**Kick-off: air jet belt cleaner for the 1,100 mm wide belt sander**

Sander owners discard abrasive belts early because dust clogs the grit. We want an air jet belt cleaner: a manifold lying across the machine that blows the running belt clean. It will be sold as a service part, 300 a year in batches of 50, at a factory cost of about $160.

The sander can't change. Lengths run inward from the face of its clamping pad, which stands 5 mm proud of the side wall.
- Opening in the wall: 32 mm round, with an 18 mm slot reaching 36 mm from its centre. The cleaner goes in here from outside.
- Support pin: 12 mm diameter, 25 mm long, on the opening's axis, rooted at 1,320 mm. The fitter can't see it.
- Clamp stud: M6 with nut and 18 mm washer, on the pad, parallel to the axis and 37 ±1 mm from it. Seen from outside, it lies 205° anticlockwise from the direction of the belt.
- Belt: 75 mm from the axis, with its working width between 95 and 1,195 mm.
- Hose: quick-coupling socket, nominal bore 10.

Targets:
- No unblown stripe across the working width.
- Dry, oil-free air at 5.5 to 7 bar; at most 120 m³/h of free air at 6 bar. It must hold 10.5 bar.
- At most 100 mm standing outside the pad's face, so that the door shuts over the hose.
- At most 5.5 kg, since one fitter feeds it in.
- Aim trimmed by 4° each way, then fixed.
- A hand's 200 N at mid-length or at the hose end leaves no lasting bend and doesn't shift the aim.
- A blocked outlet can be cleared or renewed singly, and the inside brushed from end to end.

The maker is a small metalworking shop. There is no money for dies or moulds, and one fitter does the assembly.

---

**What the sander and the air bill settle**

1. **Outlet area.** Sonic outlets pass about 0.2 l/s of free air per mm² and bar absolute, times a discharge factor of about 0.85. At 6 bar gauge, 120 m³/h therefore allows 33.3 / (7 × 0.2 × 0.85) = 28 mm² for the whole width. I aim at 25 mm².

2. **Loads.** At 10.5 bar, each 22.8 mm end seal is pushed out with 408 mm² × 1.05 = 430 N. A 200 N sideways tug at the hose end becomes about 213 N at the clamp, because the hose end overhangs it. These hand loads size the clamp.

**Covering 1,100 mm with 25 mm² of outlet**

3. **Separate flat-jet nozzles.** One continuous slit would have to be 28 / 1,100 = 0.025 mm wide, which can't be made or kept open. Some 44 drilled holes of 0.9 mm would fit the air limit, but a damaged hole would scrap the pipe. Screwed-in nozzles can be cleaned or renewed singly.

4. **22 nozzles at 50 mm.** 22 × 50 covers 1,100 mm. The noses are 31.5 mm from the axis, so 43.5 mm from the belt. Neighbouring fans meet there if each spreads by just over 60°; I expect about 75°. Eleven nozzles at 100 mm would need about 99°. Swinging the pipe to cover gaps would need a drive, which the price can't carry.

5. **Slits skewed by 10°.** Midway between two nozzles the fans are 2 × 25 × tan 10° = 8.8 mm apart, so they pass instead of colliding.

6. **Nozzle form.** A 5 mm entry narrows to a blind 1.8 mm bore. A 0.5 mm slit across the nose cuts the tip of that bore and opens about 1.1 mm². The material is free-cutting brass, hexagon 13. An R1/8 taper thread tightens at any angle, so each slit can be set; a parallel thread against a shoulder would stop where it liked.

**A pipe that is also the air chamber**

7. **Steel tube 30 x 5, 1,345 mm long.** It passes the 32 mm opening with 1 mm all round. The 20 mm bore has 314 mm², over twelve times the outlets, so air moves at about 13.5 m/s and the nozzles see nearly equal pressure.

8. **Why a 5 mm wall.** Each port is closed all round for 4.2 mm, just over the taper thread's 4 mm gauge length. A 4 mm wall would leave 3.2 mm, and its 22 mm bore would leave nothing to tap for M22. A 7 mm wall would make the bare tube 5.3 kg and break the mass limit.

9. **Mild steel, zinc plated.** The air is dry, so stainless would spend money for little.

10. **Screwed ends.** Welded caps would need pressure-tight welds, trap plating liquid and keep a brush out. Both ends are tapped M22 x 1.5 and reamed for the same 19 x 2 O-ring, so one set of tools serves both. The ring sits in a 19.6 mm neck inside a 22.8 mm seat, which squeezes it to 1.6 mm, a fifth.

**Held at an end nobody can reach**

11. **Far end on the pin.** A bolted far end would need access from inside. Instead, the end plug has an 18 mm cone that catches the 12 mm pin up to 3 mm off centre and leads it into a 12.3 mm blind bore. The pin enters 18 mm of the 24 mm available. A 10 mm key reaches a socket behind that bore, so the head can stay round and no wider than the pipe.

12. **Near end on the stud.** A welded tab carries an open slot. The fitter pushes the pipe home, turns it until the slot hooks over the stud, trims the aim and tightens the nut. A closed round hole would need the nut taken off and would allow no trim.

13. **Tab strength.** The finger beside the slot is 3.5 x 5 mm. If the nut were loose and all 213 N bore on its tip, 10 mm from the root, the stress would be 2,130 / 10.2 = about 210 N/mm². That is too near the yield of S235, so the tab is S355.

**Letting the air in within 100 mm**

14. **Inlet.** The hose needs a quick-coupling plug, which I buy with a G3/8 stud. That thread is smaller than the bore, so a short hexagon fitting adapts it. Pipe end, fitting, copper ring and plug take 35 + 28 + 1.5 + 24 = 88.5 mm outside the pad. The plug's 10 mm bore has 78 mm², three times the outlets.

**Making it, 50 at a time**

- Pipe: sawn from stock tube. The tab is welded on first; ports and ends are then drilled, reamed and tapped in one jig from the tab, so welding can't spoil the aim.
- Tab: laser cut from 5 mm plate, then tumbled.
- Pipe and tab: plated together, with the ends open so that the baths drain.
- Nozzles: 6,600 a year, turned from hexagon bar in one chucking, then slit in rows with a stock saw. This keeps the commonest piece cheap without special tooling.
- End plug and inlet fitting: turned from free-cutting steel and plated; the plug's key socket is broached.
- Bought: coupling plug, copper sealing ring, two O-rings.

**Assembly**

1. Screw the nozzles into the plated, dry pipe with removable anaerobic sealant. Tighten, then turn on, never back, to the slit's angle.
2. Slip a greased O-ring over a sleeve onto the end plug, and screw the plug in to 20 Nm.
3. Fit the coupling plug and copper ring to the inlet fitting at 40 Nm, holding its hexagon.
4. Add the second O-ring and screw the fitting into the pipe to 20 Nm.
5. After curing, cap the nozzles and test at 10.5 bar. Uncap them and check every jet.

**Check against the brief**

| Target | Verdict |
|---|---|
| Opening, 32 mm with slot to 36 mm | Met: 30 mm pipe and plug, noses at 31.5 mm, nozzles 15 mm across corners in the 18 mm slot |
| Pin, stud and hose | Sizes met; finding the pin unseen is to be tested, as the cone catches it only within 3 mm of centre |
| No unblown stripe | To be tested, at 5.5 bar too: needs fans of just over 60° |
| 120 m³/h at 6 bar | To be tested: 25 × 7 × 0.2 × 0.85 = 30 l/s, about 107 m³/h |
| Holds 10.5 bar | Strength met by calculation: 3.3 N/mm² hoop stress at the end seat, against a yield of 235; tightness is for the test of each pipe to show |
| 100 mm outside the pad | Met: 88.5 mm |
| 5.5 kg | Met: 4.7 kg |
| Trim 4° each way | Met: about 5° toward the slot's floor, 4° toward its mouth with the stud still inside |
| 200 N, no lasting bend | Met by calculation: 210 N/mm² in the tab, against 355; 200 × 1,300 / 4 / 2,127 = 31 N/mm² in the pipe, about trebled at a port, against 235; the pipe springs 1.4 mm at mid-length |
| 200 N, aim kept | To be tested, see below |
| Outlets renewed singly, bore brushed | Met: each nozzle unscrews by its hexagon, and both ends unscrew to open the 20 mm bore |
| 300 a year without dies or moulds | Met: jigs, but no dies or moulds |
| $160 | Not costed: a batch of 50 must be priced before release. Stock tube, shared end tooling, sawn slits and having no drive serve it |

Weak spots, of which the first stays open and I accept the rest:
- Only the nut's friction keeps the aim. A tug at the hose puts 213 N × 37 mm = 7.9 Nm on it, and a hand sideways on a middle nozzle nearly 10 Nm. I estimate that the nut holds 10 to 20 Nm, so the margin may be thin. The nut's tightening torque has to be set and its hold measured; if the clamp slips, the tab needs a toothed face.
- The bore is bare steel beyond its ends and relies on dry air and brushing.
- The coupling plug costs an estimated 0.2 bar at full flow.
- A nozzle that has been taken out needs new sealant and must be aimed again.

design.py (build123d, millimetres) builds the pieces and their assembly, and ends with product, the parts list, where each made piece names the folder of its shop programs. Its other words: joins: how the copies of a body hold; order: each copy with the way it comes from, and how far; stands: false if it is held, hung or bolted down; mounted: what a wall, door or bench holds; part_of: the larger machine; yearly: how many are made in a year; spec: the ratings, loads, sizes and flows of such a product.

FILE: design.py
"""Air jet belt cleaner: a blow pipe with one row of flat-jet nozzles, for a wide belt sander."""
from math import cos, radians, sin, tan

from build123d import *


# Threads: major diameter, pitch, core hole
R18_D, R18_PITCH, R18_CORE = 9.73, 0.907, 8.6  # R1/8 in Rp1/8, ISO 7-1
G38_D, G38_PITCH, G38_CORE = 16.66, 1.337, 15.3  # G3/8, ISO 228
M22_D, M22_PITCH, M22_CORE = 22, 1.5, 20.5  # M22 x 1.5, ISO 261
DRILL_ANGLE = 118
EDGE = 0.5

# Pipe: cold-drawn tube to EN 10305-1, tapped at both ends, so that its whole bore can be rinsed, drained and brushed
PIPE_D = 30
PIPE_L = 1345
PIPE_WALL = 5  # each port is closed all round for more than the nozzle's gauge length
PIPE_BORE = PIPE_D - 2 * PIPE_WALL
NOZZLES = 22
NOZZLE_PITCH = 50
FIRST_PORT = 140
PORTS = [FIRST_PORT + i * NOZZLE_PITCH for i in range(NOZZLES)]
END_THREAD, END_DEPTH = 23, 27  # 19 of full thread, and the tap's lead
SEAT_D, SEAT_DEPTH = 22.8, 5  # reamed for the O-ring
SEAT_MOUTH, SEAT_ANGLE = 24, 90  # wider than the fitted O-ring, which it leads in

# Stud of end plug and inlet fitting: its neck is the thread's relief, and keeps the O-ring captive and squeezed by a fifth
STUD_L, STUD_LEAD = 18, 1.5
STUD_TIP_D = M22_D - 2 * STUD_LEAD
NECK_D, NECK_W = 19.6, 3
ORING_BORE, ORING_CORD = 19, 2

# End plug: closes the pipe; its cone leads the sander's 12 mm support pin into a blind bore
PLUG_HEAD = 3
PLUG_L = 42
PLUG_CHAMFER = 1
PIN_BORE, PIN_DEPTH = 12.3, 24
CONE_D, CONE_ANGLE = 18, 60
SOCKET_AF, SOCKET_DEPTH = 10.1, 32  # for a 10 mm key, which reaches through the pin bore
PILOT_D, PILOT_DEPTH = 10.3, 35  # with room for the broach's chips

# Inlet fitting: stud, hexagon collar, G3/8 port
FITTING_AF = 32
FITTING_HEX = 10
FITTING_L = 28
FITTING_NOSE_D = 28
FITTING_CHAMFER = 1
FITTING_THREAD, FITTING_DEPTH = 17, 21  # 13.5 of full thread, and the tap's lead
AIRWAY_D = 12

COUPLING_AF, COUPLING_HEX, COUPLING_STUD = 22, 5, 10
COUPLING_BORE = 10
COUPLING_D, COUPLING_L = 15, 24
COUPLING_NOSE_D, COUPLING_NOSE = 13, 6
BALL_GROOVE_AT, BALL_GROOVE_D, BALL_R = 12, 12.5, 2

# The coupling plug's copper sealing ring, DIN 7603 A
RING_BORE, RING_D, RING_T = 17.3, 20.9, 1.5

# Nozzle: flat jet; its R1/8 taper thread jams in the pipe's Rp1/8 port
R18_TAPER, R18_GAUGE = 1 / 16, 4
NOZZLE_AF = 13
NOZZLE_SHANK, NOZZLE_HEX, NOZZLE_NOSE = 12, 7, 3.5
NOZZLE_L = NOZZLE_SHANK + NOZZLE_HEX + NOZZLE_NOSE
NOZZLE_NOSE_D, NOZZLE_EDGE = 11, 0.3
NOZZLE_THREAD, NOZZLE_LEAD = 7.5, 0.7  # the standard's useful 6.5, half a turn to aim the fan, and a steep run-out
NOZZLE_IN = 6  # screwed into the pipe, a turn and a half past hand-tight
ENTRY_D, ENTRY_DEPTH = 5, 16
JET_D, JET_DEPTH = 1.8, 20.1
SLIT_W, SLIT_DEPTH = 0.5, 2.5  # opens the jet bore's cone like a hole of 1.2
SLIT_SKEW = 10  # neighbouring fans pass each other

# Hook tab: its open slot swings onto the sander's M6 stud, 36 to 38 from the pipe's axis, whose nut and wide washer keep the aim
TAB_AT = 1310
TAB_T = 5
TAB_W = 22
TAB_ROOT, TAB_REACH = 7, 45  # from the pipe's axis
TAB_R, TAB_TIP_R = 11, 1
SLOT_AT, SLOT_W, SLOT_DEPTH = 36, 11, 15.5
SLOT_LEAD_R = 4
TAB_ANGLE = 215  # round the pipe from the nozzles

LISTED_L = 1397
ROLL = 20
WORKING_BAR, TEST_BAR = 7, 10.5
HAND_N = 200


def point_length(d, angle=DRILL_ANGLE):
    """Height of a cone of diameter d, such as a drill's point."""
    return d / 2 / tan(radians(angle / 2))


def taper_d(z):
    """Major diameter of the R1/8 thread, z from its small end."""
    return R18_D + (z - R18_GAUGE) * R18_TAPER


def across_corners(af):
    return af / cos(radians(30))


def hex_chamfer(af):
    """Small diameter, large diameter and length of the 30 degree chamfer on a hexagon."""
    small, large = af - EDGE, across_corners(af) + EDGE
    return small, large, point_length(large - small, 120)


def turned(outline):
    """A solid of revolution about Z, from (diameter, z) corners."""
    with BuildPart() as body:
        with BuildSketch(Plane.XZ):
            Polygon(*[(d / 2, z) for d, z in outline], align=None)
        revolve(axis=Axis.Z)
    return body.part


def drilled(d, start, end):
    """A blind hole along Z, with the drill's point beyond its end."""
    tip = end + point_length(d) * (1 if end > start else -1)
    return turned([(0, start), (d, start), (d, end), (0, tip)])


def hexagon(af, start, end):
    """A hexagon along Z, chamfered at both ends, with two corners on X."""
    small, large, run = hex_chamfer(af)
    envelope = turned([(0, start), (small, start), (large, start + run), (large, end - run), (small, end), (0, end)])
    with BuildPart() as body:
        with BuildSketch(Plane.XY.offset(start)):
            RegularPolygon(across_corners(af) / 2, 6)
        extrude(amount=end - start)
        add(envelope, mode=Mode.INTERSECT)
    return body.part


def rim(piece, end):
    """The outer edge of a piece's lowest (0) or highest (-1) face."""
    return piece.faces().sort_by(Axis.Z)[end].outer_wire().edges()


def stud():
    """The M22 stud with its neck, from z = 0 toward -Z."""
    with BuildPart() as body:
        with BuildSketch():
            Circle(NECK_D / 2)
        extrude(amount=-NECK_W)
        with BuildSketch(Plane.XY.offset(-NECK_W)):
            Circle(M22_D / 2)
        extrude(amount=NECK_W - STUD_L)
        chamfer(rim(body, 0), STUD_LEAD)
    return body.part


def make_pipe():
    """Along Z from the plugged end; the 1/8 ports look to +X."""
    with BuildPart() as pipe:
        with BuildSketch():
            Circle(PIPE_D / 2)
            Circle(PIPE_BORE / 2, mode=Mode.SUBTRACT)
        extrude(amount=PIPE_L)
        with BuildSketch(Plane.YZ):
            with Locations(*[(0, z) for z in PORTS]):
                Circle(R18_D / 2)
        extrude(amount=PIPE_D, mode=Mode.SUBTRACT)
        with Locations(Rot(180, 0, 0), Pos(0, 0, PIPE_L)):
            CounterBoreHole(M22_CORE / 2, M22_D / 2, END_THREAD, END_DEPTH)
            CounterSinkHole(SEAT_D / 2, SEAT_MOUTH / 2, SEAT_DEPTH, SEAT_ANGLE)
    return pipe.part


def make_end_plug():
    """Outer face on z = 0, stud toward -Z."""
    with BuildPart() as plug:
        for d, length in (PIPE_D, PLUG_HEAD), (STUD_TIP_D, PLUG_L):
            with BuildSketch():
                Circle(d / 2)
            extrude(amount=-length)
        add(Pos(0, 0, -PLUG_HEAD) * stud())
        chamfer(rim(plug, 0) + rim(plug, -1), PLUG_CHAMFER)
        add(turned([(0, 0), (CONE_D, 0), (0, -point_length(CONE_D, CONE_ANGLE))]), mode=Mode.SUBTRACT)
        add(drilled(PIN_BORE, 0, -PIN_DEPTH), mode=Mode.SUBTRACT)
        add(drilled(PILOT_D, 0, -PILOT_DEPTH), mode=Mode.SUBTRACT)
        with BuildSketch():
            RegularPolygon(across_corners(SOCKET_AF) / 2, 6)
        extrude(amount=-SOCKET_DEPTH, mode=Mode.SUBTRACT)
    return plug.part


def make_inlet_fitting():
    """Shoulder on z = 0, stud toward -Z, port on top."""
    with BuildPart() as fitting:
        add(hexagon(FITTING_AF, 0, FITTING_HEX))
        add(stud())
        with BuildSketch():
            Circle(FITTING_NOSE_D / 2)
        extrude(amount=FITTING_L)
        chamfer(rim(fitting, -1), FITTING_CHAMFER)
        with Locations((0, 0, FITTING_L)):
            CounterBoreHole(AIRWAY_D / 2, G38_D / 2, FITTING_THREAD)
            Hole(G38_CORE / 2, FITTING_DEPTH)
    return fitting.part


def make_nozzle():
    """Threaded end on z = 0, blowing toward +Z; the fan lies in XZ."""
    tip, neck = taper_d(0), taper_d(NOZZLE_THREAD)
    with BuildPart() as nozzle:
        add(hexagon(NOZZLE_AF, NOZZLE_SHANK, NOZZLE_SHANK + NOZZLE_HEX))
        add(turned([(0, 0), (tip, 0), (neck, NOZZLE_THREAD), (neck, NOZZLE_SHANK), (0, NOZZLE_SHANK)]))
        with BuildSketch(Plane.XY.offset(NOZZLE_L)):
            Circle(NOZZLE_NOSE_D / 2)
        extrude(amount=-NOZZLE_NOSE)
        chamfer(rim(nozzle, 0), NOZZLE_LEAD)
        chamfer(rim(nozzle, -1), NOZZLE_EDGE)
        add(drilled(ENTRY_D, 0, ENTRY_DEPTH), mode=Mode.SUBTRACT)
        add(drilled(JET_D, 0, JET_DEPTH), mode=Mode.SUBTRACT)
        with BuildSketch(Plane.XY.offset(NOZZLE_L)):
            Rectangle(NOZZLE_AF, SLIT_W)
        extrude(amount=-SLIT_DEPTH, mode=Mode.SUBTRACT)
    return nozzle.part


def make_hook_tab():
    """Flat on z = 0, with the pipe's axis at the origin; the slotted edge is tangent to the pipe."""
    with BuildPart() as tab:
        with BuildSketch() as outline:
            with Locations((TAB_ROOT, -PIPE_D / 2)):
                Rectangle(TAB_REACH - TAB_ROOT, TAB_W, align=Align.MIN)
            fillet(outline.vertices().group_by(Axis.X)[-1].sort_by(Axis.Y)[-1], TAB_R)
            with Locations((SLOT_AT, -PIPE_D / 2)):
                SlotOverall(2 * SLOT_DEPTH, SLOT_W, rotation=90, mode=Mode.SUBTRACT)
            fillet(outline.vertices().group_by(Axis.Y)[0].sort_by(Axis.X)[1], SLOT_LEAD_R)
            fillet(outline.vertices().group_by(Axis.Y)[0].sort_by(Axis.X)[-2:], TAB_TIP_R)
            Circle(PIPE_D / 2, mode=Mode.SUBTRACT)
        extrude(amount=TAB_T)
    return tab.part


def make_coupling_plug():
    """Sealing shoulder on z = 0, stud toward -Z."""
    with BuildPart() as plug:
        add(hexagon(COUPLING_AF, 0, COUPLING_HEX))
        for d, length in (G38_D, -COUPLING_STUD), (COUPLING_D, COUPLING_L - COUPLING_NOSE), (COUPLING_NOSE_D, COUPLING_L):
            with BuildSketch():
                Circle(d / 2)
            extrude(amount=length)
        chamfer(rim(plug, 0) + rim(plug, -1), EDGE)
        with Locations((0, 0, BALL_GROOVE_AT)):
            Torus(BALL_GROOVE_D / 2 + BALL_R, BALL_R, mode=Mode.SUBTRACT)
        Hole(COUPLING_BORE / 2)
    return plug.part


def make_sealing_ring():
    with BuildPart() as ring:
        with BuildSketch():
            Circle(RING_D / 2)
            Circle(RING_BORE / 2, mode=Mode.SUBTRACT)
        extrude(amount=RING_T)
    return ring.part


def make_o_ring():
    with BuildPart() as ring:
        Torus((ORING_BORE + ORING_CORD) / 2, ORING_CORD / 2)
    return ring.part


# The pipe's axis runs along Y; its ports look to -X and a little down
AXIS_HEIGHT = FITTING_AF / 2
AIM = (-cos(radians(ROLL)), 0, -sin(radians(ROLL)))
PIPE_PLACE = Plane((0, PLUG_HEAD, AXIS_HEIGHT), x_dir=AIM, z_dir=(0, 1, 0)).location
TAB_PLACE = PIPE_PLACE * Location((0, 0, TAB_AT), (0, 0, TAB_ANGLE))
PLUG_PLACE = PIPE_PLACE * Location((0, 0, -PLUG_HEAD), (180, 0, 0))
FITTING_PLACE = PIPE_PLACE * Location((0, 0, PIPE_L), (0, 0, ROLL))
COUPLING_PLACE = FITTING_PLACE * Pos(0, 0, FITTING_L + RING_T)
NOZZLE_PLACES = [PIPE_PLACE * Location((PIPE_D / 2 - NOZZLE_IN, 0, z), (0, 90, SLIT_SKEW)) for z in PORTS]

if __name__ == "__main__":
    nozzle, o_ring = make_nozzle(), make_o_ring()
    assembly = Compound(children=[
        PIPE_PLACE * make_pipe(),  # Pipe-1
        TAB_PLACE * make_hook_tab(),  # Hook tab-1
        *[place * nozzle for place in NOZZLE_PLACES],  # Nozzle
        PLUG_PLACE * make_end_plug(),  # End plug-1
        PLUG_PLACE * Pos(0, 0, -PLUG_HEAD - NECK_W / 2) * o_ring,  # O-ring-1
        FITTING_PLACE * make_inlet_fitting(),  # Inlet fitting-1
        FITTING_PLACE * Pos(0, 0, -NECK_W / 2) * o_ring,  # O-ring-2
        COUPLING_PLACE * Pos(0, 0, -RING_T) * make_sealing_ring(),  # Coupling sealing ring-1
        COUPLING_PLACE * make_coupling_plug(),  # Coupling plug-1
    ])


def thread(male, d, pitch, start, end):
    """A thread along a piece's own Z."""
    return {"male": male, "d": d, "pitch": pitch, "from": [0, 0, start], "to": [0, 0, end]}


def on_axis(place, z):
    return list((place * Pos(0, 0, z)).position)


WELDMENT = {"material": "mild steel S235", "finish": "#b4b18e zinc steel"}  # plated as one with open ends, yellow passivated
END_PIECE = {"material": "free-cutting steel 11SMnPb30", "finish": "#827c70 zinc steel"}
NOZZLE_COPIES = [f"Nozzle-{i + 1}" for i in range(NOZZLES)]

product = {
    "name": "Air jet belt cleaner manifold",
    "yearly": 300,
    "part_of": "wide belt sander",
    "stands": False,
    "mounted": ["End plug-1", "Hook tab-1"],  # on the sander's pin and stud
    "pieces": {
        "Pipe": {"folder": "pipe", **WELDMENT,
                 "threads": [thread(False, M22_D, M22_PITCH, SEAT_DEPTH, END_THREAD),
                             thread(False, M22_D, M22_PITCH, PIPE_L - SEAT_DEPTH, PIPE_L - END_THREAD),
                             *[{"male": False, "d": R18_D, "pitch": R18_PITCH,
                                "from": [PIPE_D / 2, 0, z], "to": [PIPE_BORE / 2, 0, z]} for z in PORTS]]},
        "Hook tab": {"folder": "hook_tab", **WELDMENT, "material": "structural steel S355"},
        "Nozzle": {"folder": "nozzle", "material": "brass C360", "finish": "brass",
                   "threads": [thread(True, R18_D, R18_PITCH, 0, NOZZLE_THREAD)]},  # R1/8 taper, at its gauge size
        "End plug": {"folder": "end_plug", **END_PIECE,
                     "threads": [thread(True, M22_D, M22_PITCH, -PLUG_HEAD - STUD_L, -PLUG_HEAD - NECK_W)]},
        "Inlet fitting": {"folder": "inlet_fitting", **END_PIECE,
                          "threads": [thread(True, M22_D, M22_PITCH, -STUD_L, -NECK_W),
                                      thread(False, G38_D, G38_PITCH, FITTING_L, FITTING_L - FITTING_THREAD)]},
        "O-ring": {"bought": f"ORING {ORING_BORE}x{ORING_CORD}", "material": "rubber NBR"},
        "Coupling plug": {"bought": "quick-coupling plug DN10, G3/8 male, 35 bar", "material": "steel C45", "finish": "zinc steel",
                          "grams": 35, "threads": [thread(True, G38_D, G38_PITCH, 0, -COUPLING_STUD)]},
        "Coupling sealing ring": {"bought": "sealing ring DIN 7603 A 17x21x1.5", "material": "copper", "finish": "copper", "grams": 1.5},
    },
    "joins": [
        ["Hook tab-1", "Pipe-1", "weld"],  # TIG fillet of 3 all round the saddle, which shuts the bath out; not drawn
        # The taper holds each nozzle; the "glue" is the removable anaerobic sealant in its thread
        *[[copy, "Pipe-1", "glue"] for copy in NOZZLE_COPIES],
    ],
    "order": [
        {"put": ["Pipe-1"]},
        {"put": ["Hook tab-1"], "from": list(TAB_PLACE.x_axis.direction), "travel": 20},
        {"put": NOZZLE_COPIES, "from": AIM, "travel": 20},  # into the plated, dry pipe; wrench-tight, then on to the fan's angle
        # The O-rings go over the threads on a sleeve, with a film of grease
        {"group": "closure", "steps": [{"put": ["End plug-1"]}, {"put": ["O-ring-1"], "from": [0, 1, 0], "travel": 45}]},
        {"put": ["@closure"], "from": [0, -1, 0], "travel": 45},  # 20 Nm, with the pipe in a smooth split clamp
        {"group": "inlet", "steps": [
            {"put": ["Inlet fitting-1"]},
            {"put": ["Coupling sealing ring-1"], "from": [0, 1, 0], "travel": 20},
            {"put": ["Coupling plug-1"], "from": [0, 1, 0], "travel": 20},  # 40 Nm, against the fitting's hexagon
            {"put": ["O-ring-2"], "from": [0, -1, 0], "travel": 25}]},
        {"put": ["@inlet"], "from": [0, 1, 0], "travel": 25},  # 20 Nm
    ],
    "spec": {
        "size": [LISTED_L, None, None],
        "grams": 4700,
        "mates": [["Inlet fitting-1", "G3/8 port"], ["Coupling plug-1", "quick coupling DN10"],
                  ["End plug-1", "bore for support pin 12"], ["Hook tab-1", "slot for clamp stud 6"]],
        "loads": [{"in": "Pipe-1", "bar": TEST_BAR},
                  {"on": "Coupling plug-1", "newtons": HAND_N, "way": [0, -1, 0]},  # the hose's socket is pushed on
                  {"on": "Coupling plug-1", "newtons": HAND_N, "way": [0, 0, -1]},  # a tug at the hose
                  {"on": NOZZLE_COPIES[NOZZLES // 2], "newtons": HAND_N, "way": [0, 0, -1]}],  # a hand leans on mid-span
        # Dry, filtered air; all nozzles blow at once, about 2 m3 of free air a minute, and the inlet has three times their area
        "flows": [{"of": "air", "bar": WORKING_BAR, "in": on_axis(COUPLING_PLACE, COUPLING_L - 1),
                   "out": on_axis(place, NOZZLE_L - 1)} for place in NOZZLE_PLACES],
    },
}
